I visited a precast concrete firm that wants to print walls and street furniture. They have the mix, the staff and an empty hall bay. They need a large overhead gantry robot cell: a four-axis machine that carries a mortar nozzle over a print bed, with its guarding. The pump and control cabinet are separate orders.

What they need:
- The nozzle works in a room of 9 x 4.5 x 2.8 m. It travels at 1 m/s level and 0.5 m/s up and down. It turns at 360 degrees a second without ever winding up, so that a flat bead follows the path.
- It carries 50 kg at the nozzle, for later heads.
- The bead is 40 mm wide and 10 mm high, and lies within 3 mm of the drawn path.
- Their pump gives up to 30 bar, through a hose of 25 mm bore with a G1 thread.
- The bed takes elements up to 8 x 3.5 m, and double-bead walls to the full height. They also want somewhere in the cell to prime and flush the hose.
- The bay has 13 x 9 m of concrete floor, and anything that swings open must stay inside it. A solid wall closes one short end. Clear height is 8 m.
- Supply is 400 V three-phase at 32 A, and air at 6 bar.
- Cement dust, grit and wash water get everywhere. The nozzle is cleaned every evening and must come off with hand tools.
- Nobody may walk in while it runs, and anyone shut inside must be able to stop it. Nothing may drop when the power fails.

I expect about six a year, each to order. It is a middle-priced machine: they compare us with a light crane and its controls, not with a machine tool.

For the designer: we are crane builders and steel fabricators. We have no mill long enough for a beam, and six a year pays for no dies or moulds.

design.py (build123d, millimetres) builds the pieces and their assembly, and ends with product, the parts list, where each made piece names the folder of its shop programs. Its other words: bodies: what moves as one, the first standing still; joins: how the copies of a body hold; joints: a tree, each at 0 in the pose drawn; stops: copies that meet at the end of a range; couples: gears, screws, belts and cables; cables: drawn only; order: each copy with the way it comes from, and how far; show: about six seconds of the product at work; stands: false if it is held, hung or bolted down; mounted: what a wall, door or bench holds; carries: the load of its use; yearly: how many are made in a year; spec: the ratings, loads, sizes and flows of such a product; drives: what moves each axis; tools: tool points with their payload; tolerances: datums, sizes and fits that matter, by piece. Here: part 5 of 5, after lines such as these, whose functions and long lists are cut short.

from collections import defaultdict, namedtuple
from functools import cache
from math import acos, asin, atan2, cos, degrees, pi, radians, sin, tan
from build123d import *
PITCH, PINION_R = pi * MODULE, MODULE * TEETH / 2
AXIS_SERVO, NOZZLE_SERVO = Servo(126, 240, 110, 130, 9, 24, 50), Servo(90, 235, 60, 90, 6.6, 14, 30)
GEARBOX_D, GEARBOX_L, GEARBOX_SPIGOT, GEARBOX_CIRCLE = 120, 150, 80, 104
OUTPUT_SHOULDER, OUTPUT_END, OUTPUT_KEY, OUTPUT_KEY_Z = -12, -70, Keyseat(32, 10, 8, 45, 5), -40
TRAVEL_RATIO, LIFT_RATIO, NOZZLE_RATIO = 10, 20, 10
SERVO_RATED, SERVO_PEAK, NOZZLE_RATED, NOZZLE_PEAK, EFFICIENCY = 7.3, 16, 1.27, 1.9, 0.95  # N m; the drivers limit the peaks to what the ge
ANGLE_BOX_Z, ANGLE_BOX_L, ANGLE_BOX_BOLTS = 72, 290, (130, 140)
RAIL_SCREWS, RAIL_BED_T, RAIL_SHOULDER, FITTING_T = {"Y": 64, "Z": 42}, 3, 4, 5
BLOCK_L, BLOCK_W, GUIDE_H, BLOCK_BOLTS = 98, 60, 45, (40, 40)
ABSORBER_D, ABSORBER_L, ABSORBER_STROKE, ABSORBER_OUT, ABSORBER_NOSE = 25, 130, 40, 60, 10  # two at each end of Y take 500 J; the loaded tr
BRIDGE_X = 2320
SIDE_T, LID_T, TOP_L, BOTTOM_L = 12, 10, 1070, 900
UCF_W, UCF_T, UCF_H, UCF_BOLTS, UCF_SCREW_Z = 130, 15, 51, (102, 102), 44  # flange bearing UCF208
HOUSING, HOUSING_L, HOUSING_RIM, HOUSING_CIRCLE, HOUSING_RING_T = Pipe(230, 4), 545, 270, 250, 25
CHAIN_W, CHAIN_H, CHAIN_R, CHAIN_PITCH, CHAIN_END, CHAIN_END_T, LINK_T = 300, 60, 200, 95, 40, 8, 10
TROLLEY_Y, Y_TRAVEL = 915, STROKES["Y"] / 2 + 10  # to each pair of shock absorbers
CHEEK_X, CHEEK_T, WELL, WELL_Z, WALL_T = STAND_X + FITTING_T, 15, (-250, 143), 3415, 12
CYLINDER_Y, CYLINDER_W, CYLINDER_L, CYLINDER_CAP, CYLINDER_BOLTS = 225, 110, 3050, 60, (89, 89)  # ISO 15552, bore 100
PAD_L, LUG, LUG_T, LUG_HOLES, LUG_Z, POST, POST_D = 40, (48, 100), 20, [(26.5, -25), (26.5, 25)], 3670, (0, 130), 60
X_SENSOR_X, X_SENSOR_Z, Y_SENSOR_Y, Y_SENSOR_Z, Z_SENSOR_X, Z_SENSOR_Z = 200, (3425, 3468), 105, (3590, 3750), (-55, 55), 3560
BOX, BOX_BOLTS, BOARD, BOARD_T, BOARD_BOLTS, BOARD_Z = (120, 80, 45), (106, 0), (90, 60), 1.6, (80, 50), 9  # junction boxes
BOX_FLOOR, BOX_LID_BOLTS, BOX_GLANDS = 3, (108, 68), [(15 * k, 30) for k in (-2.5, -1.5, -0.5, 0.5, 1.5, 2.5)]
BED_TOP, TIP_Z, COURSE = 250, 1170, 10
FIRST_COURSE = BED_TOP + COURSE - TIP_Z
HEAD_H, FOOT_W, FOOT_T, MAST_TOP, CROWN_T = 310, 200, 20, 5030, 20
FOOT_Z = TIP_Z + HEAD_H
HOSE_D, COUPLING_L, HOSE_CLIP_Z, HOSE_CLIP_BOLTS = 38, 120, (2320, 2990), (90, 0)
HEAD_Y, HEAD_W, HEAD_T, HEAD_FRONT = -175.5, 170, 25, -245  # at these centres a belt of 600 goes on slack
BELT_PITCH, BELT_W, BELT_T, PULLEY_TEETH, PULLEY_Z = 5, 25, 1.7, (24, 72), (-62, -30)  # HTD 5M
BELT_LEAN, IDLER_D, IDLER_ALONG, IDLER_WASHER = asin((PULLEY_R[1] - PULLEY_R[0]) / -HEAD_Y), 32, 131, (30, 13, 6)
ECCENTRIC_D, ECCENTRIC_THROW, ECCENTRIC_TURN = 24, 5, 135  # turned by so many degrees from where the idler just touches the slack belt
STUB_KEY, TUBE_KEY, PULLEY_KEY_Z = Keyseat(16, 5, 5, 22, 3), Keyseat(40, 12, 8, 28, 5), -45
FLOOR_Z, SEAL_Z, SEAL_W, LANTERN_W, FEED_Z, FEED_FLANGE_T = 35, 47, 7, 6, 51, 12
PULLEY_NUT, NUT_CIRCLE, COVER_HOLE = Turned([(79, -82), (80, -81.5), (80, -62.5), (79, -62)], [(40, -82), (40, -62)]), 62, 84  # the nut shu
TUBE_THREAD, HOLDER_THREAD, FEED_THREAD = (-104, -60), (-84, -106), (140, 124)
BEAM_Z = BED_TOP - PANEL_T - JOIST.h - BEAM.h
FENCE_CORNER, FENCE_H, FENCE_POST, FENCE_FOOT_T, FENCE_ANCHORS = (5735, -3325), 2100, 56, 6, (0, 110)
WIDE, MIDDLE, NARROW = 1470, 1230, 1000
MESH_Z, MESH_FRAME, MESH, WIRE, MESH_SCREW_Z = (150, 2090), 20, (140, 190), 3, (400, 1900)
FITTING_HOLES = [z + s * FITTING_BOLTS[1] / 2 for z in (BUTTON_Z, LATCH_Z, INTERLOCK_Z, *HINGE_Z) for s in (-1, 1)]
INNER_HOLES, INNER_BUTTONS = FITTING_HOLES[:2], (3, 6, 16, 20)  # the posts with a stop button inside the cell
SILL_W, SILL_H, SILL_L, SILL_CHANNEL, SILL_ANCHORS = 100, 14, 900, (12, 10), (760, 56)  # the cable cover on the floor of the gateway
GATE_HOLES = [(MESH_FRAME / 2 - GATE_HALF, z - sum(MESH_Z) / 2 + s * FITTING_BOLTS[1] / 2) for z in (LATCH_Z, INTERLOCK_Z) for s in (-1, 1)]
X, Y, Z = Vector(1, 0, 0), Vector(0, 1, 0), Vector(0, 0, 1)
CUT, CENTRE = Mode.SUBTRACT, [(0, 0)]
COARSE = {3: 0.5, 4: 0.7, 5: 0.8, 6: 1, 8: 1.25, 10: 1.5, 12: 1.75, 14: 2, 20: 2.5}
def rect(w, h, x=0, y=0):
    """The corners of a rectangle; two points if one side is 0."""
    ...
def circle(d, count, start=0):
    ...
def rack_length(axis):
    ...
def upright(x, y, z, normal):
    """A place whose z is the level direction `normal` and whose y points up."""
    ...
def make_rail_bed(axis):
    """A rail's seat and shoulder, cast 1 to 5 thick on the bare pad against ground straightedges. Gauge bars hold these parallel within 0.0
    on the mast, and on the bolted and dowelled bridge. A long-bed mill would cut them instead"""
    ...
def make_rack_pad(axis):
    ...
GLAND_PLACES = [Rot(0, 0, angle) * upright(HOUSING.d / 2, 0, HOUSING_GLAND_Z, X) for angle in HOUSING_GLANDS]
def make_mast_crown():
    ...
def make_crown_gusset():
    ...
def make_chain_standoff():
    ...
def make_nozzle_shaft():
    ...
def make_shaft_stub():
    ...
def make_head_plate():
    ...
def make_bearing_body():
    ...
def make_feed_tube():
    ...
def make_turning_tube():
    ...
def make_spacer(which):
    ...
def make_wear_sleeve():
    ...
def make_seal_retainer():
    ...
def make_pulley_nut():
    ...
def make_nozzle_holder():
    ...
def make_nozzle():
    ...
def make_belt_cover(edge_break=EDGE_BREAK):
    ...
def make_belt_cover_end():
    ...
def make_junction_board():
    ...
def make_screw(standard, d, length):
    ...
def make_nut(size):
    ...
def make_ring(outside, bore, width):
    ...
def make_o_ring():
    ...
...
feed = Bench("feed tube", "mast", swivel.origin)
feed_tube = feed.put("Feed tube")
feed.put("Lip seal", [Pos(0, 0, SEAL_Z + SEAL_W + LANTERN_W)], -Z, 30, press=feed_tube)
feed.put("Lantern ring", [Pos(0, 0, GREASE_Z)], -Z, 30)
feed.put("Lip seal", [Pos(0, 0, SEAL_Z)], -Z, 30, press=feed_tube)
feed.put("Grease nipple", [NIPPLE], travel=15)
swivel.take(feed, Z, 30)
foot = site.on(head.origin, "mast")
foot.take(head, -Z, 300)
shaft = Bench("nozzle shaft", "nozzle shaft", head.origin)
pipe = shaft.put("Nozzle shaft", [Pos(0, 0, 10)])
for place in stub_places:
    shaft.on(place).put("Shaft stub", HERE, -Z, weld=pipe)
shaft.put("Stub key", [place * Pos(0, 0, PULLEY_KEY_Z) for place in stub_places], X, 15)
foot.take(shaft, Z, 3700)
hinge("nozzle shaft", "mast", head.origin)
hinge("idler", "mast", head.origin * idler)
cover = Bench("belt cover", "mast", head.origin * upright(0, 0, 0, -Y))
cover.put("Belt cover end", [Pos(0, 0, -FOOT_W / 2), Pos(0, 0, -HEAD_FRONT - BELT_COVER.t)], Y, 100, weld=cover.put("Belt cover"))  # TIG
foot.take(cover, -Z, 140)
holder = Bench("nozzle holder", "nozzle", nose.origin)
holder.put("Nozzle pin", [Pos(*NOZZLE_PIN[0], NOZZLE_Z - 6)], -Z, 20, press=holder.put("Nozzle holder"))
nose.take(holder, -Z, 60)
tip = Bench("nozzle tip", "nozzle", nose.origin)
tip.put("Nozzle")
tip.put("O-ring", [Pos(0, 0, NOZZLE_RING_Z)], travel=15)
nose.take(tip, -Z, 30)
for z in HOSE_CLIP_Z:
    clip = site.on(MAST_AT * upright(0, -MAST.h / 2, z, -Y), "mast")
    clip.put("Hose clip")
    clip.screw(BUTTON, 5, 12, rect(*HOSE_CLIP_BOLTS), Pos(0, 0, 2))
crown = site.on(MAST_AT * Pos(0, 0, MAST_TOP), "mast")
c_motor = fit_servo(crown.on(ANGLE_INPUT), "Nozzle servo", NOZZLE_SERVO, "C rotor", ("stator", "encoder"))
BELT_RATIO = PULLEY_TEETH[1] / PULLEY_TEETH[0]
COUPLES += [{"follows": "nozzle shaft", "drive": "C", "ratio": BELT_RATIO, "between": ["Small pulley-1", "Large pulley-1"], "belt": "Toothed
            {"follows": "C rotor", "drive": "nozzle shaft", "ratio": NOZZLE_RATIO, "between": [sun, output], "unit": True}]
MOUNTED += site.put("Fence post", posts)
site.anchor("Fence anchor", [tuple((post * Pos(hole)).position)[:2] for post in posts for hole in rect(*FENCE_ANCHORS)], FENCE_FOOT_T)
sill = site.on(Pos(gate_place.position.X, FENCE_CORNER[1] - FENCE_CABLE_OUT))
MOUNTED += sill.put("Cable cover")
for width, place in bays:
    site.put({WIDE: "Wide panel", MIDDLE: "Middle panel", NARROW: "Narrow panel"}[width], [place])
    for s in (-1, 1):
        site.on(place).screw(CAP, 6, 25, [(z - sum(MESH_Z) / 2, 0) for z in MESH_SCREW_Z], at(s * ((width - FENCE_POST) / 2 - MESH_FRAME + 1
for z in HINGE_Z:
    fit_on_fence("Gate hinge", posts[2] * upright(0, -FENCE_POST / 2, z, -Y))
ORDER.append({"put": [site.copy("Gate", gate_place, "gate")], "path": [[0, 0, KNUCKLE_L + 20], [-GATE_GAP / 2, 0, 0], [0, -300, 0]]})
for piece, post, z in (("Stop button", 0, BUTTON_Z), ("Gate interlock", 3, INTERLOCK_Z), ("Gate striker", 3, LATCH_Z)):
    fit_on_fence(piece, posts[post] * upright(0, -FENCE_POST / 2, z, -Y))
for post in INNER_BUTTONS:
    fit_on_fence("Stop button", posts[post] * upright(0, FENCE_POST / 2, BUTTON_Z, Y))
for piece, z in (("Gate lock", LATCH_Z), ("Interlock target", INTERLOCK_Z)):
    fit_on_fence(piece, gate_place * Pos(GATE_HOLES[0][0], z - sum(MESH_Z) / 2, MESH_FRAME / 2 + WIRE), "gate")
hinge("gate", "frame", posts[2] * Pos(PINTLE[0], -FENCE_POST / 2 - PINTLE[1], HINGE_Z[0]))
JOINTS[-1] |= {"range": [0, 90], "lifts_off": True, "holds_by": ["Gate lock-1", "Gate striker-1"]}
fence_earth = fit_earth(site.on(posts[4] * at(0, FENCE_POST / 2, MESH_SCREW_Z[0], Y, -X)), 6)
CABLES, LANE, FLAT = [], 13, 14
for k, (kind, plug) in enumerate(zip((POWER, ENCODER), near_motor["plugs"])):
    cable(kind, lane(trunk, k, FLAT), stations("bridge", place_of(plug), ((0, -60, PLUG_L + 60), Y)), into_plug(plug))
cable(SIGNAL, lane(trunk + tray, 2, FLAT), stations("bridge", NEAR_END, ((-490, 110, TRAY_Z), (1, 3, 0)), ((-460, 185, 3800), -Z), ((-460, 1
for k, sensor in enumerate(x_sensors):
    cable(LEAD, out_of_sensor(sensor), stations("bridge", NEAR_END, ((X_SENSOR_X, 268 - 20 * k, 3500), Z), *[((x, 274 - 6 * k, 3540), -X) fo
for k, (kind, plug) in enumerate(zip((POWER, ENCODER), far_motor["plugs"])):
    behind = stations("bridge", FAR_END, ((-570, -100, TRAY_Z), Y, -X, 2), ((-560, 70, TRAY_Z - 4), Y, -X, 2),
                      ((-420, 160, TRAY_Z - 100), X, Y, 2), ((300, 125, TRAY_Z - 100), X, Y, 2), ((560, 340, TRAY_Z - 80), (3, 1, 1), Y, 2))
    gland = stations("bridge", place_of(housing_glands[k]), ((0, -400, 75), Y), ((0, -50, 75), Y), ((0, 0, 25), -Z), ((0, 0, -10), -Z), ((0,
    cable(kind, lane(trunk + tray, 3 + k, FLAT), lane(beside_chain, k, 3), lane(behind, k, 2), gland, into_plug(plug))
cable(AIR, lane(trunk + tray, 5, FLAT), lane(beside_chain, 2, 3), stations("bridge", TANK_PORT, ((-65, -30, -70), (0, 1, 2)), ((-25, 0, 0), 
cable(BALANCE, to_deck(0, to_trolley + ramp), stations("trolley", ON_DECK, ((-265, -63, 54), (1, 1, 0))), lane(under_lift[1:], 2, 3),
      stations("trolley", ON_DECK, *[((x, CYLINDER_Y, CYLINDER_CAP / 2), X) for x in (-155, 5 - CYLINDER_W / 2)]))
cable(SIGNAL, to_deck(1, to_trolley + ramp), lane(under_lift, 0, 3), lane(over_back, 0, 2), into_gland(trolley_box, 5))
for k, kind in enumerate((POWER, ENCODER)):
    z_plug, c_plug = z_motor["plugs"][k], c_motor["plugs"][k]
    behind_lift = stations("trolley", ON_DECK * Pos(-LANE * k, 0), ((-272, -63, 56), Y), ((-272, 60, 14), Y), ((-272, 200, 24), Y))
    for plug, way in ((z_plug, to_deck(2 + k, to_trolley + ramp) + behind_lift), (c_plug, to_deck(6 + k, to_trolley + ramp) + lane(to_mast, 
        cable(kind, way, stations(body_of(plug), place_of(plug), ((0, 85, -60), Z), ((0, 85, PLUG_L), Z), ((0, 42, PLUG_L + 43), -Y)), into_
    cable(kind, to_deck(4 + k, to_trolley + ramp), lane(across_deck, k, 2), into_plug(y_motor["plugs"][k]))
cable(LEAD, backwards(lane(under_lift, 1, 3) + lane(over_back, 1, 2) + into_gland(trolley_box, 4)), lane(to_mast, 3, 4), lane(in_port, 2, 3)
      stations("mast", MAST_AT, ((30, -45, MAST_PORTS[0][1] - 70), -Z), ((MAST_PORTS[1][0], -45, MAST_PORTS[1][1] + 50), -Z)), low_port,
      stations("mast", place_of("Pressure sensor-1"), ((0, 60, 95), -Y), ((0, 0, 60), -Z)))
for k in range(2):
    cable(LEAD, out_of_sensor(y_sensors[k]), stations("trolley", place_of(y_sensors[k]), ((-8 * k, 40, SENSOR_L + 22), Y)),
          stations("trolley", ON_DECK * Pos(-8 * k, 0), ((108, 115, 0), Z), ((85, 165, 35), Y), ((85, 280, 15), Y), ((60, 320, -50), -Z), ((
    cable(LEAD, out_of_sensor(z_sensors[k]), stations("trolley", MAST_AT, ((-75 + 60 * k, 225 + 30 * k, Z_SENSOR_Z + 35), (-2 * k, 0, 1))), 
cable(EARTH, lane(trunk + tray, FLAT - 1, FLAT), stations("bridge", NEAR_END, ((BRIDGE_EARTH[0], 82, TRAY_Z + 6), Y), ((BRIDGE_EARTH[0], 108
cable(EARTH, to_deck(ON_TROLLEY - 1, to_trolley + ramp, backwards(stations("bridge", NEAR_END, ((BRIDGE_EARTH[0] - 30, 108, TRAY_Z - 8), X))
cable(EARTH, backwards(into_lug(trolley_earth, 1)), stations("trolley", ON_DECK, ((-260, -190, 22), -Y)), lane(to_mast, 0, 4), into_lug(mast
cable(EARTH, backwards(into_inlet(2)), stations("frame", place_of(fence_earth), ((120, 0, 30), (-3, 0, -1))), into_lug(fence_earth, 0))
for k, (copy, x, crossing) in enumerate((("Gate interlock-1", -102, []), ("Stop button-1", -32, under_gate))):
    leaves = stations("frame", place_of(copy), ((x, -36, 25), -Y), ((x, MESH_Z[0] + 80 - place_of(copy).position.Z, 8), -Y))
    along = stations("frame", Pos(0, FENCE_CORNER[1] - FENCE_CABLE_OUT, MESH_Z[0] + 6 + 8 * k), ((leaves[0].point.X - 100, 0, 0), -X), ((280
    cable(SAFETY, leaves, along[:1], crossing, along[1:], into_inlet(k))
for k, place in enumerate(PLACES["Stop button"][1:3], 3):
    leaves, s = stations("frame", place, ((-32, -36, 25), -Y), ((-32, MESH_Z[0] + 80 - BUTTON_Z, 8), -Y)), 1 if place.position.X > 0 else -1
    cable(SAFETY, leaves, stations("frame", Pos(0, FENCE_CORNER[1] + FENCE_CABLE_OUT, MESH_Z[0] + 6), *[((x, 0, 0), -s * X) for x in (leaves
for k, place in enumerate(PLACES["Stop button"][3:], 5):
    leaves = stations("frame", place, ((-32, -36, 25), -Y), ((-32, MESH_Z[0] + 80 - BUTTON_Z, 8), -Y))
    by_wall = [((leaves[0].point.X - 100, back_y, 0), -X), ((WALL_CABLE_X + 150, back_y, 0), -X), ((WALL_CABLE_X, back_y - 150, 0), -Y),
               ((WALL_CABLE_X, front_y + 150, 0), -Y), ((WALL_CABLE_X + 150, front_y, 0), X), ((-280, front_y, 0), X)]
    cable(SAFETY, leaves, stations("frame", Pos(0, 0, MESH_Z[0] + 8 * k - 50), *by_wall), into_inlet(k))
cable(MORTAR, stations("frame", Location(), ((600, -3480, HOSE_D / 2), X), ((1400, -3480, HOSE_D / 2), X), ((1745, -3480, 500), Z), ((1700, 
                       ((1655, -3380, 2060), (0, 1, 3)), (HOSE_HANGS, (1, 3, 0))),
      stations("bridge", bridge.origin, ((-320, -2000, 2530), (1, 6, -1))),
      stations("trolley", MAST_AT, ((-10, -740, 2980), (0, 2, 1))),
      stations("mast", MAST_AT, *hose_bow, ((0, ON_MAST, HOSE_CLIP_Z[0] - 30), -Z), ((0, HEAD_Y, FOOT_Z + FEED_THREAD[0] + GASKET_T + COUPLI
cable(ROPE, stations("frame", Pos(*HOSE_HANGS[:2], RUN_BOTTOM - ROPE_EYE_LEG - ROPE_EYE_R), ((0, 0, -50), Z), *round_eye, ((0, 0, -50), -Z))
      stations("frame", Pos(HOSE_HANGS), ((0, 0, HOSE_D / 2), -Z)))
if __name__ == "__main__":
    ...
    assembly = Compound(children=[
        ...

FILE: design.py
        *[place * make_rack_pad("Z") for place in PLACES["Z rack pad"]],  # Z rack pad
        *[place * make_chain_standoff() for place in PLACES["Chain standoff"]],  # Chain standoff
        *[place * make_rack("Z") for place in PLACES["Z rack"]],  # Z rack
        *[place * make_rail_bed("Z") for place in PLACES["Z rail bed"]],  # Z rail bed
        *[place * make_rail("Z") for place in PLACES["Z rail"]],  # Z rail
        *[place * make_grommet() for place in PLACES["Grommet"]],  # Grommet
        *[place * make_energy_chain("Z", False) for place in PLACES["Z chain"]],  # Z chain
        *[place * make_energy_chain("Z", True) for place in PLACES["Z chain moving end"]],  # Z chain moving end
        *[place * make_junction_box() for place in PLACES["Junction box"]],  # Junction box
        *[place * make_screw("ISO4762", 4, 12) for place in PLACES["Cap screw M4x12"]],  # Cap screw M4x12
        *[place * make_junction_board() for place in PLACES["Junction board"]],  # Junction board
        *[place * make_screw("ISO7045", 3, 8) for place in PLACES["Pan screw M3x8"]],  # Pan screw M3x8
        *[place * make_junction_lid() for place in PLACES["Junction lid"]],  # Junction lid
        *[place * make_gearbox() for place in PLACES["Lift gearbox"]],  # Lift gearbox
        *[place * make_gearbox_output() for place in PLACES["Lift gearbox output"]],  # Lift gearbox output
        *[place * make_gearbox_input(AXIS_SERVO, GEARBOX_L - 39) for place in PLACES["Lift gearbox input"]],  # Lift gearbox input
        *[place * make_nut("thin M20") for place in PLACES["Rod nut"]],  # Rod nut
        *[place * make_balance_cylinder() for place in PLACES["Balance cylinder"]],  # Balance cylinder
        *[place * make_piston_rod() for place in PLACES["Piston rod"]],  # Piston rod
        *[place * make_screw("ISO4762", 10, 35) for place in PLACES["Cap screw M10x35"]],  # Cap screw M10x35
        *[place * make_energy_chain("Y", False) for place in PLACES["Y chain"]],  # Y chain
        *[place * make_energy_chain("Y", True) for place in PLACES["Y chain moving end"]],  # Y chain moving end
        *[place * make_turning_tube() for place in PLACES["Turning tube"]],  # Turning tube
        *[place * make_wear_sleeve() for place in PLACES["Wear sleeve"]],  # Wear sleeve
        *[place * make_ring(68, 49.1, 15) for place in PLACES["Nozzle bearing outer ring"]],  # Nozzle bearing outer ring
        *[place * make_ring(49, 40, 15) for place in PLACES["Nozzle bearing inner ring"]],  # Nozzle bearing inner ring
        *[place * make_spacer("pulley") for place in PLACES["Pulley spacer"]],  # Pulley spacer
        *[place * make_key(TUBE_KEY) for place in PLACES["Tube key"]],  # Tube key
        *[place * make_o_ring() for place in PLACES["O-ring"]],  # O-ring
        *[place * make_head_plate() for place in PLACES["Head plate"]],  # Head plate
        *[place * make_ring(10, 0, 30) for place in PLACES["Dowel"]],  # Dowel
        *[place * make_ring(52, 33.7, 15) for place in PLACES["Shaft bearing outer ring"]],  # Shaft bearing outer ring
        *[place * make_ring(33.6, 25, 15) for place in PLACES["Shaft bearing inner ring"]],  # Shaft bearing inner ring
        *[place * make_bearing_body() for place in PLACES["Bearing body"]],  # Bearing body
        *[place * make_screw("ISO4762", 6, 25) for place in PLACES["Cap screw M6x25"]],  # Cap screw M6x25
        *[place * make_feed_tube() for place in PLACES["Feed tube"]],  # Feed tube
        *[place * make_v_ring() for place in PLACES["V-ring"]],  # V-ring
        *[place * make_seal_retainer() for place in PLACES["Seal retainer"]],  # Seal retainer
        *[place * make_ring(45.4, 34.2, SEAL_W) for place in PLACES["Lip seal"]],  # Lip seal
        *[place * make_lantern_ring() for place in PLACES["Lantern ring"]],  # Lantern ring
        *[place * make_grease_nipple() for place in PLACES["Grease nipple"]],  # Grease nipple
        *[place * make_screw("ISO4762", 6, 20) for place in PLACES["Cap screw M6x20"]],  # Cap screw M6x20
        *[place * make_pressure_sensor() for place in PLACES["Pressure sensor"]],  # Pressure sensor
        *[place * make_ring(30, 25, 2) for place in PLACES["Hose gasket"]],  # Hose gasket
        *[place * make_hose_coupling() for place in PLACES["Hose coupling"]],  # Hose coupling
        *[place * make_screw("ISO4762", 12, 45) for place in PLACES["Cap screw M12x45"]],  # Cap screw M12x45
        *[place * make_nozzle_shaft() for place in PLACES["Nozzle shaft"]],  # Nozzle shaft
        *[place * make_shaft_stub() for place in PLACES["Shaft stub"]],  # Shaft stub
        *[place * make_key(STUB_KEY) for place in PLACES["Stub key"]],  # Stub key
        *[place * make_spacer("shaft") for place in PLACES["Shaft spacer"]],  # Shaft spacer
        *[place * make_pulley(0, STUB_KEY) for place in PLACES["Small pulley"]],  # Small pulley
        *[place * make_ring(25, 5.3, 2) for place in PLACES["Pulley washer"]],  # Pulley washer
        *[place * make_screw("ISO4762", 5, 12) for place in PLACES["Cap screw M5x12"]],  # Cap screw M5x12
        *[place * make_pulley(1, TUBE_KEY) for place in PLACES["Large pulley"]],  # Large pulley
        *[place * make_pulley_nut() for place in PLACES["Pulley nut"]],  # Pulley nut
        *[place * make_belt() for place in PLACES["Toothed belt"]],  # Toothed belt
        *[place * make_roller_stud(12, 43, 8, 26, (ECCENTRIC_D, 23), ECCENTRIC_THROW) for place in PLACES["Idler stud"]],  # Idler stud
        *[place * make_roller(IDLER_D, 12, 8, 26) for place in PLACES["Idler"]],  # Idler
        *[place * make_ring(*IDLER_WASHER) for place in PLACES["Idler washer"]],  # Idler washer
        *[place * make_nut("M12") for place in PLACES["Nut M12"]],  # Nut M12
        *[place * make_belt_cover() for place in PLACES["Belt cover"]],  # Belt cover
        *[place * make_belt_cover_end() for place in PLACES["Belt cover end"]],  # Belt cover end
        *[place * make_nozzle_holder() for place in PLACES["Nozzle holder"]],  # Nozzle holder
        *[place * make_ring(5, 0, 16) for place in PLACES["Nozzle pin"]],  # Nozzle pin
        *[place * make_screw("ISO4026", 6, 10) for place in PLACES["Set screw M6x10"]],  # Set screw M6x10
        *[place * make_nozzle() for place in PLACES["Nozzle"]],  # Nozzle
        *[place * make_hose_clip() for place in PLACES["Hose clip"]],  # Hose clip
        *[place * make_mast_crown() for place in PLACES["Mast crown"]],  # Mast crown
        *[place * make_crown_gusset() for place in PLACES["Crown gusset"]],  # Crown gusset
        *[place * make_screw("ISO10642", 12, 40) for place in PLACES["Countersunk screw M12x40"]],  # Countersunk screw M12x40
        *[place * make_angle_gearbox() for place in PLACES["Angle gearbox"]],  # Angle gearbox
        *[place * make_angle_gearbox_output() for place in PLACES["Angle gearbox output"]],  # Angle gearbox output
        *[place * make_gearbox_input(NOZZLE_SERVO, ANGLE_BOX_L - 20) for place in PLACES["Angle gearbox input"]],  # Angle gearbox input
        *[place * make_servo(NOZZLE_SERVO) for place in PLACES["Nozzle servo"]],  # Nozzle servo
        *[place * make_servo_inside(NOZZLE_SERVO, 0) for place in PLACES["Nozzle servo stator"]],  # Nozzle servo stator
        *[place * make_servo_inside(NOZZLE_SERVO, 2) for place in PLACES["Nozzle servo encoder"]],  # Nozzle servo encoder
        *[place * make_servo_rotor(NOZZLE_SERVO, False) for place in PLACES["Nozzle servo rotor"]],  # Nozzle servo rotor
        *[place * make_fence_post() for place in PLACES["Fence post"]],  # Fence post
        *[place * make_anchor(10, FENCE_FOOT_T) for place in PLACES["Fence anchor"]],  # Fence anchor
        *[place * make_cable_cover() for place in PLACES["Cable cover"]],  # Cable cover
        *[place * make_fence_panel(WIDE) for place in PLACES["Wide panel"]],  # Wide panel
        *[place * make_fence_panel(NARROW) for place in PLACES["Narrow panel"]],  # Narrow panel
        *[place * make_fence_panel(MIDDLE) for place in PLACES["Middle panel"]],  # Middle panel
        *[place * make_post_fitting("hinge") for place in PLACES["Gate hinge"]],  # Gate hinge
        *[place * make_gate() for place in PLACES["Gate"]],  # Gate
        *[place * make_post_fitting("button") for place in PLACES["Stop button"]],  # Stop button
        *[place * make_post_fitting("interlock") for place in PLACES["Gate interlock"]],  # Gate interlock
        *[place * make_post_fitting("striker") for place in PLACES["Gate striker"]],  # Gate striker
        *[place * make_gate_fitting("lock") for place in PLACES["Gate lock"]],  # Gate lock
        *[place * make_gate_fitting("target") for place in PLACES["Interlock target"]],  # Interlock target
    ])


def made(material, finish, names):
    return {name: {"folder": name.lower().replace(" ", "_"), "material": material, "finish": finish} for name in names.split(", ")}


def unit(name, finish, grams, threads=(), material="steel"):
    return {"bought": name, "finish": finish, "material": material, "grams": grams} | ({"threads": list(threads)} if threads else {})


def thread(d, z0, z1, points=CENTRE, place=Location(), male=False, pitch=None):
    return [{"male": male, "d": d, "pitch": pitch or COARSE[d], "from": listed((place * Pos(x, y, z0)).position), "to": listed((place * Pos(x, y, z1)).position)} for x, y in points]


def servo_pieces(piece, name, m, grams, insides):
    sockets = [t for x, y, z in servo_sockets(m) for t in thread(23, z, z + 12, [(x, y)], male=True, pitch=1)]
    return {piece: unit(name, BLACK, grams, sockets, "aluminium")} | {f"{piece} {inside}": unit(name, *look) for inside, look in insides.items()}


def gearbox_pieces(piece, name, grams):
    return {piece: unit(name, "grey paint", grams, thread(8, 0, 18, circle(GEARBOX_CIRCLE, 4, 45)) + thread(8, GEARBOX_L, GEARBOX_L - 18, circle(AXIS_SERVO.circle, 4, 45))),
            f"{piece} output": unit(name, "steel", 2400, thread(12, OUTPUT_END, OUTPUT_END + 28)), f"{piece} input": unit(name, "steel", 700)}


def chain_piece(axis, moving, grams):
    chain = CHAINS[axis]
    taps = thread(6, 0, CHAIN_END_T, chain.ends[moving][2], bracket_place(chain, moving)) if chain.ends[moving][1] == 6 else ()
    return unit(f"energy chain {chain.width} x {CHAIN_H}, {len(chain.pins) - 1} links, with steel end brackets and strain relief combs", "#1b1e20 plastic", grams, taps, "PA6-GF30")


S355, S235, STAINLESS = "structural steel S355", "mild steel S235", "stainless steel 304"
DARK, YELLOW, BLACK = "#222b2e paint", "#dcbb22 paint", "#15181a paint"
ANGLE_BOX = "bevel planetary gearbox 10:1, 60 N m, hollow shaft 16"
CYLINDER = "pneumatic cylinder ISO 15552, bore 100, stroke 2880, 10 bar"
INTERLOCK, GATE_LOCK = "coded magnetic gate interlock switch, two channels, 24 V", "gate latch with handle, inside release and lock-out hasp"
FLANGE_BEARING, NOZZLE_BEARING = "flange ball bearing UCF208", "angular contact ball bearing 7008-2RS, 40 x 68 x 15"
GUIDE_ROLLER, BELT_IDLER = "track roller 140 x 26 on sealed ball bearings, stud M20", "belt tension roller 32 x 26 on sealed ball bearings, stud M12 in an eccentric collar, throw 5"
PIECES = {
    **made(S355, DARK, "Base plate, Corner column, Middle column, Cap plate, Brace, Brace head, Brace foot, Runway half, Runway cap, Runway seat, Rack ledge, Stop base, Stop face, Stop gusset"),
    **made(S355, "#3a3833 paint", "Crane rail"),
    **made(S235, DARK, "Arm plate, Trough arm, Sensor flag, Slow flag, Tow block, Bed beam, Bed joist, Bed pad"),
    **made(S235, "grey paint", "Trough stay"),
    **made(S355, YELLOW, "Outer side, Inner side, Carriage top, Carriage bottom, Carriage end, Bracket front, Roller slide, Girder, Girder flange, Y rail pad, Y rack pad, Drive hanger, Drive shelf, Sensor plate, "
           "Tower web, Tower foot, Tower top, Deck, Left cheek, Right cheek, Front wall, Back wall, Lift stand, Buffer lug, Buffer post, Mast, Mast flange, Mast cap, Mast crown, Crown gusset, "
           "Z rail pad, Z rack pad, Chain standoff, Hook hanger, Hook toe, Absorber lug, Striker lug, Well collar"),
    **made(S235, YELLOW, "Wheel cover, Roller bracket, Housing base, Drive housing, Housing band, Housing ring, Housing lid, Tow arm, Pinion guard, Chain guide, Cable ramp, Ramp stringer, Tow rib, Tow shelf, Fairlead"),
    **made(S235, "zinc steel", "Drive plate, Pinion washer, Tray bar"),
    **made(S235, "steel", "Fitting plate"),
    **made(S355, "grey paint", "Nozzle shaft, Shaft stub"),
    **made("galvanised steel DX51D", "zinc steel", "Trough, Duct, Duct lid, Cable tray"),
    **made("steel C45", "blackened steel", "Wheel, Axle, Jack shaft"),
    **made("case-hardening steel 16MnCr5", "steel", "Pinion"),

    **made(STAINLESS, "stainless steel", "Bearing body, Feed tube, Turning tube, Pulley spacer, Shaft spacer, Seal retainer, Pulley nut, Nozzle holder, Nozzle, Belt cover, Belt cover end"),
    **made("stainless steel 420", "stainless steel", "Wear sleeve"),
    **made("aluminium 6061-T6", "grey paint", "Head plate"),  # cement would eat it bare
    **made("acetal (POM)", "#e6dcc0 plastic", "Glide bar"),
    **made("plywood", "#a4a7ac paint", "Bed panel"),
    **made("FR4", "green plastic", "Junction board"),
    **made(S235, DARK, "Rope eye"),
    **SCREWS,
    "Nut M12": {"bought": "ISO4032 M12"}, "Lock nut M14": {"bought": "ISO7040 M14"}, "Nut M20": {"bought": "ISO4032 M20"}, "Thin nut M20": {"bought": "ISO4035 M20"},
    "Rod nut": {"bought": "ISO4035 M20x1.5"}, "Washer M10": {"bought": "ISO7089 M10"},
    "Dowel": {"bought": "ISO2338 10x30"}, "Nozzle pin": {"bought": "ISO2338 5x16"}, "O-ring": {"bought": "ORING 30x2"},
    "Shaft bearing outer ring": {"bought": "BEARING 6205-2RS"}, "Shaft bearing inner ring": {"bought": "BEARING 6205-2RS"},
    "Flange nut": unit("serrated flange nut DIN 6923 M20", "zinc steel", 85, thread(20, 0, 20)),
    "Rivet nut": unit("blind rivet nut M6, flush", "zinc steel", 4, thread(6, 0, 8)),
    "Sensor nut": unit("thin nut M18 x 1", "zinc steel", 8, thread(18, 0, 4, pitch=1)),
    "Idler washer": unit("thick washer DIN 7349, 13 x 30 x 6", "zinc steel", 27), "Pulley washer": unit("shaft end washer 5.3 x 25 x 2", "zinc steel", 7),
    "Wheel key": unit("parallel key DIN 6885 A 12 x 8 x 70", "steel", 51), "Pinion key": unit("parallel key DIN 6885 A 10 x 8 x 45", "steel", 27),
    "Tube key": unit("parallel key DIN 6885 A 12 x 8 x 28", "steel", 19), "Stub key": unit("parallel key DIN 6885 A 5 x 5 x 22", "steel", 4),
    **{f"{name} anchor": unit(f"concrete screw anchor {d} with washer", "zinc steel", grams) for name, d, grams in (("Frame", 20, 170), ("Brace", 16, 80), ("Fence", 10, 17))},
    "Bridge buffer": unit("conical buffer 80 x 80 of polyurethane rubber, 550 J in 50, stud M12", "black rubber", 380, thread(12, 0, -20, male=True), "rubber"),
    "Small buffer": unit("rubber buffer 40 x 40, 70 J, stud M8", "black rubber", 65, thread(8, 0, -9, male=True), "rubber"),
    "Spring buffer": unit("buffer with preloaded disc springs, 70 x 80, 110 J in 6 to its solid stop, 30 kN, stud M12", "blackened steel", 1900, thread(12, 0, -18, male=True)),
    "Shock absorber": unit("hydraulic shock absorber M25 x 1.5, 250 J in 40", "blackened steel", 390, thread(ABSORBER_D, ABSORBER_L - ABSORBER_NOSE, -ABSORBER_NOSE, male=True, pitch=1.5)),
    "Absorber nut": unit("thin nut M25 x 1.5", "blackened steel", 19, thread(ABSORBER_D, 0, 8, pitch=1.5)),
    "Blanking plug": unit("blind rubber grommet for a hole of 14, IP67", "black rubber", 2, material="rubber"),
    "Grease nipple": unit("grease nipple DIN 71412 A, M6 x 1", "stainless steel", 3, thread(6, 0, -5.5, male=True), "stainless steel"),
    "Grommet": unit("rubber grommet for a hole of 40", "black rubber", 6, material="rubber"),
    "Earth lug": unit("earth ring terminal for two wires of 6 mm2", "copper", 10, material="copper"),
    "Loom grommet": unit("split cable grommet with strain relief, for an opening 72 x 46", "black rubber", 7, material="rubber"),
    "Duct grommet": unit("split cable grommet with strain relief and fixing tab, for 14 cables", "black plastic", 90, material="PA6-GF30"),
    "Cable gland": unit("cable gland M20 x 1.5 with strain relief", "nickel", 40, thread(20, 0, -6, male=True, pitch=1.5), "brass"),
    "Hose clip": unit("quick-release hose clip 40", "zinc steel", 70),
    "Y rail": unit("linear ball guide rail, size 30, 5120 long", "#4a4038 paint", 22900), "Z rail": unit("linear ball guide rail, size 30, 3360 long", "#4a4038 paint", 15000),
    **{f"{axis} rail bed": unit("steel-filled epoxy levelling resin, 160 MPa", "dark grey plastic", 18 * RAIL_SCREWS[axis], material="epoxy resin") for axis in "YZ"},
    "Runner block": unit("linear ball guide block, size 30, double wipers", "steel", 900, thread(8, GUIDE_H, GUIDE_H - 13, rect(*BLOCK_BOLTS))),
    **{f"{axis} rack": unit(f"hardened rack, module 3, 29 x 29, {rack_length(axis):.0f} long in matched lengths", "blackened steel", round(5.7 * rack_length(axis))) for axis in "XYZ"},
    "Flange bearing": unit(FLANGE_BEARING, "#1f2b26 paint", 1500, material="cast iron"), "Bearing insert": unit(FLANGE_BEARING, "steel", 450, thread(8, 26.5, 20, [(0, UCF_SCREW_Z)], Plane.YZ.location)),
    "Guide roller stud": unit(GUIDE_ROLLER, "steel", 330, thread(20, 20, 43, male=True)), "Guide roller": unit(GUIDE_ROLLER, "#5a4128 paint", 2700),
    "Idler stud": unit(BELT_IDLER, "steel", 120, thread(12, 23, 43, male=True)), "Idler": unit(BELT_IDLER, "steel", 90),
    "Nozzle bearing outer ring": unit(NOZZLE_BEARING, "steel", 120), "Nozzle bearing inner ring": unit(NOZZLE_BEARING, "steel", 70),
    "Shaft coupling": unit("steel disc coupling 82, single flexing, 200 N m, keyed clamping hubs, bore 32", "blackened steel", 2300),
    "Small pulley": unit("toothed pulley HTD 24-5M-25, bore 16 with keyway", "aluminium", 80, material="aluminium"),
    "Large pulley": unit("toothed pulley HTD 72-5M-25, bore 40 with keyway and pin hole", "aluminium", 750, material="aluminium"),
    "Toothed belt": unit("toothed belt HTD 600-5M-25", "black rubber", 60, material="rubber"),
    "Hose gasket": unit("flat gasket G1, 30 x 25 x 2, rubber NBR", "black rubber", 0.5, material="rubber NBR"),
    "Lip seal": unit("rotary pressure seal 35 x 45 x 7, polyurethane, 40 bar", "#b03020 plastic", 5, material="TPU"),
    "Lantern ring": unit("lantern ring 35 x 45 x 6", "white plastic", 6, material="PTFE"),
    "V-ring": unit("V-ring for a shaft of 35, rubber NBR", "black rubber", 3, material="rubber NBR"),
    **servo_pieces("Axis servo", "servo motor 400 V 2.3 kW, 7.3 N m at 3000 rpm, 24 V brake 13 N m, absolute encoder, thermal protector, IP65", AXIS_SERVO, 3000,
                   {"stator": ("copper", 5000), "brake": ("steel", 1200), "encoder": ("black plastic", 200), "rotor": ("steel", 3100)}),
    **servo_pieces("Nozzle servo", "servo motor 400 V 400 W, 1.27 N m at 3000 rpm, absolute encoder, thermal protector, IP65", NOZZLE_SERVO, 1100, {"stator": ("copper", 1400), "encoder": ("black plastic", 200), "rotor": ("steel", 900)}),
    **gearbox_pieces("Travel gearbox", "planetary gearbox 120, 10:1, 160 N m", 5500),
    **gearbox_pieces("Lift gearbox", "planetary gearbox 120, 20:1, 320 N m", 6500),
    "Angle gearbox": unit(ANGLE_BOX, BLACK, 7500, thread(6, 0, -18, circle(NOZZLE_SERVO.circle, 4, 45), ANGLE_INPUT), "aluminium"),
    "Angle gearbox output": unit(ANGLE_BOX, "steel", 1000), "Angle gearbox input": unit(ANGLE_BOX, "steel", 450),
    "Servo plug": unit("keyed circular plug M23, 630 V 30 A", "zinc steel", 110, thread(23, 0, 12, pitch=1), "zinc"),
    "Air receiver": unit("air receiver 130 l, 11 bar, with inlet regulator and gauge, check valve, relief valve and lockable drain cock", YELLOW, 55000),
    "Balance cylinder": unit(CYLINDER, "#9a9c9c paint", 24000, thread(10, 0, 20, rect(*CYLINDER_BOLTS)), "aluminium"), "Piston rod": unit(CYLINDER, "chrome", 14000, thread(20, 40, 0, male=True, pitch=1.5)),
    "Limit sensor": unit("inductive sensor M18 x 1, 24 V, PNP, normally closed", "nickel", 60, thread(18, 58, 0, male=True, pitch=1), "brass"),
    "Pressure sensor": unit("flush pressure sensor 60 bar, 24 V, 4 to 20 mA, M14 x 1.5 with captive FKM ring", "stainless steel", 140, thread(14, 0, -12, male=True, pitch=1.5), "stainless steel"),
    "Hose coupling": unit("mortar hose lever coupling 25, 50 bar, G1", "stainless steel", 1200, thread(33.25, -15, 0, pitch=2.309), "stainless steel"),
    "Junction box": unit("enclosure 120 x 80 x 45, IP65, with six cable glands and blanking plugs", "light grey plastic", 130,
                         thread(3, BOARD_Z, BOARD_Z - 7, rect(*BOARD_BOLTS)) + thread(4, BOX[2], BOX[2] - 13, rect(*BOX_LID_BOLTS)), "PC"),
    "Junction lid": unit("enclosure lid 120 x 80 with gasket", "clear", 40, material="PC"),
    "Connector box": unit("power inlet box 220 x 300 x 110 with terminal row, earth stud and three heavy-duty sockets, 500 V 35 A, IP54", "light grey paint", 5200),
    **{f"{axis} chain": chain_piece(axis, False, grams) for axis, grams in zip("XYZ", (6600, 7000, 7000))},
    **{f"{axis} chain moving end": chain_piece(axis, True, grams) for axis, grams in zip("XYZ", (17000, 4000, 400))},
    "Levelling foot": unit("levelling foot 120, M20", "zinc steel", 1300, thread(20, 34, BEAM_Z + 20, male=True)),
    "Fence post": unit("machine guard post 2100 with foot", BLACK, 8000,
                       [t for normal in (X, Y, -X, -Y) for t in thread(6, FENCE_POST / 2, FENCE_POST / 2 - 4, [(0, z) for z in [*MESH_SCREW_Z, *{-1: FITTING_HOLES, 0: [], 1: INNER_HOLES}[normal.Y]]], upright(0, 0, 0, normal))]),
    **{name: unit(f"machine guard mesh panel for a bay of {bay}", BLACK, 11 * bay) for name, bay in (("Wide panel", WIDE), ("Middle panel", MIDDLE), ("Narrow panel", NARROW))},
    "Cable cover": unit(f"drive-over floor cable cover {SILL_W} x {SILL_H}, {SILL_L} long", "aluminium", 1550, material="aluminium"),
    "Stop button": unit("emergency stop button in its box, two channels, 24 V", "#e0a020 plastic", 300, material="PC"),
    "Gate": unit("machine guard mesh gate with hinge knuckles", BLACK, 11000, thread(6, MESH_FRAME / 2 + WIRE, -MESH_FRAME / 2, GATE_HOLES)),
    "Gate hinge": unit("pintle hinge with a stop at 90 degrees", BLACK, 700),
    "Gate interlock": unit(INTERLOCK, "black plastic", 450, material="PA6"), "Interlock target": unit(INTERLOCK, "black plastic", 130, material="PA6"),
    "Gate lock": unit(GATE_LOCK, BLACK, 1500), "Gate striker": unit(GATE_LOCK, BLACK, 500),
}
PIECES["Sensor plate"]["threads"] = thread(18, 0, LID_T, [(0, z - X_SENSOR_Z[0]) for z in X_SENSOR_Z], pitch=1)
PIECES["Right cheek"]["threads"] = thread(18, 0, CHEEK_T, [(Y_SENSOR_Y, z - WELL_Z) for z in Y_SENSOR_Z], pitch=1)
PIECES["Back wall"]["threads"] = thread(18, 0, WALL_T, [(x, Z_SENSOR_Z - WELL_Z) for x in Z_SENSOR_X], pitch=1)
PIECES["Drive housing"]["threads"] = [t for place in GLAND_PLACES for t in thread(20, 0, -HOUSING.wall, CENTRE, place, pitch=1.5)]
PIECES["Mast flange"]["threads"] = thread(20, 0, FOOT_T, [(0, CYLINDER_Y)], pitch=1.5)

PIECES["Turning tube"]["threads"] = thread(40, *TUBE_THREAD, male=True, pitch=1.5)
PIECES["Nozzle holder"]["threads"] = thread(40, *HOLDER_THREAD, pitch=1.5)
PIECES["Pulley nut"]["threads"] = thread(40, PULLEY_Z[0], PULLEY_NUT.bore[0][1], pitch=1.5)
PIECES["Absorber lug"]["threads"] = thread(ABSORBER_D, 0, LUG_T, LUG_HOLES, pitch=1.5)


def slide_drive(joint, motor, ratio, speed, motors=1):
    newtons = motors * ratio * EFFICIENCY * 1000 / PINION_R
    return {"joint": joint, "by": motor["by"], "rated": round(SERVO_RATED * newtons), "peak": round(SERVO_PEAK * newtons), "speed": speed, "brake": True}


product = {
    "name": "Four-axis gantry robot for concrete printing",
    "yearly": 6,
    "pieces": PIECES,
    "bodies": dict(BODIES),
    "joins": JOINS,
    "tolerances": {"together": [["Girder flange", "Inner side"]]},  # the bridge is bolted up and squared; then each dowel hole is drilled and reamed through both plates
    "joints": JOINTS,
    "couples": COUPLES,
    "stops": [{"joint": joint["name"], "at": end, "between": pair} for joint, pairs in zip(JOINTS[:3], (
        (["Bridge buffer-2", "Stop face-2"], ["Bridge buffer-1", "Stop face-1"]),
        (["Striker lug-1", "Shock absorber-1"], ["Striker lug-1", "Shock absorber-3"]),
        (["Mast crown-1", "Spring buffer-1"], ["Mast flange-1", "Small buffer-1"]))) for end, pair in zip(joint["range"], pairs)]
    + [{"joint": "gate", "at": 0, "between": ["Gate lock-1", "Gate striker-1"]}, {"joint": "gate", "at": 90, "between": ["Gate-1", "Gate hinge-1"]}],
    "drives": [slide_drive("X", near_motor, TRAVEL_RATIO, 1000, motors=2),
               slide_drive("Y", y_motor, TRAVEL_RATIO, 1000),
               slide_drive("Z", z_motor, LIFT_RATIO, 500),
               {"joint": "C", "by": c_motor["by"], "rated": round(NOZZLE_RATED * NOZZLE_RATIO * BELT_RATIO * EFFICIENCY), "peak": round(NOZZLE_PEAK * NOZZLE_RATIO * BELT_RATIO * EFFICIENCY), "speed": 360, "brake": False}],
    "tools": [{"on": "Nozzle-1", "at": [BRIDGE_X, TROLLEY_Y + HEAD_Y, TIP_Z], "payload_kg": 50}],
    # Supplies, all from the cabinet (400 V three-phase, fused at 32 A; each driver trips on overcurrent) through the sockets of the connector box:
    #   600 V DC link -> drivers 1 to 4 (9 A, 18 A peak) -> orange cables 4 x 1.5 + 2 x 1 mm2 -> X near, X far, Y and Z motors (5.6 A, 13 A peak)
    #   600 V DC link -> driver 5 (3 A, 6 A peak) -> orange cable -> C motor (1.4 A, 2.1 A peak)
    #   24 V 5 A -> safe brake outputs of drivers 1 to 4 -> the pair in each orange cable -> four spring brakes (0.8 A each)
    #   24 V 2 A -> encoder ports of drivers 1 to 5 -> green cables -> five absolute encoders
    #   24 V 0.5 A -> grey 12-core cables -> bridge and trolley junction boards -> three slow-down and three overtravel sensors (safe inputs 1 to 6), pressure sensor (analogue input 1);
    #     over 250 mm/s at a slow-down flag, or any overtravel flag, stops the drivers and closes the brakes
    #   24 V safety relay, two channels -> yellow cables -> five stop buttons, four of them inside the cell, and the gate interlock; each takes the torque off all drivers,
    #     closes the brakes and stops the pump. Shutting the gate starts nothing: the relay is reset by hand at the cabinet, and whoever goes in padlocks the latch open
    #   earth -> a core in each orange cable -> each motor; green wires of 6 mm2 -> bridge, trolley, mast and fence; the box's own stud -> frame
    #   air at 6 bar -> blue hose 10 -> regulator, 2.2 bar -> receiver <-> blue hose 18 -> balance cylinder: a closed air spring of 1.6 to 2.0 kN, always less than the mast weighs;
    #     for work on Z the supply is shut at the cabinet, and the receiver's cock is locked open
    "cables": CABLES,
    "order": ORDER,  # the belt goes on together with its small pulley, and the chains are unrolled into place
    "show": [{"move": {"Z": FIRST_COURSE}, "seconds": 0.8}, {"move": {"X": 1000}, "seconds": 1}, {"move": {"C": -90}, "seconds": 0.3},
             {"move": {"Y": -1000}, "seconds": 1}, {"move": {"C": -180}, "seconds": 0.3}, {"move": {"X": 0}, "seconds": 1}, {"move": {"C": -270}, "seconds": 0.3},
             {"move": {"Y": 0}, "seconds": 1}, {"move": {"C": -360, "Z": 600}, "seconds": 1.2}],
    "stands": False,
    "mounted": MOUNTED,
    "carries": [{"on": ["Head plate-1"], "newtons": 500}, {"on": ["Bed panel-6"], "newtons": 5000}],
    "spec": {"grams": 7450000,
             "flows": [{"of": "mortar", "bar": 30, "in": [BRIDGE_X, TROLLEY_Y + HEAD_Y, FOOT_Z + FEED_THREAD[0] + COUPLING_L - 3], "out": [BRIDGE_X, TROLLEY_Y + HEAD_Y, TIP_Z + 2], "bore": 8}]},
}
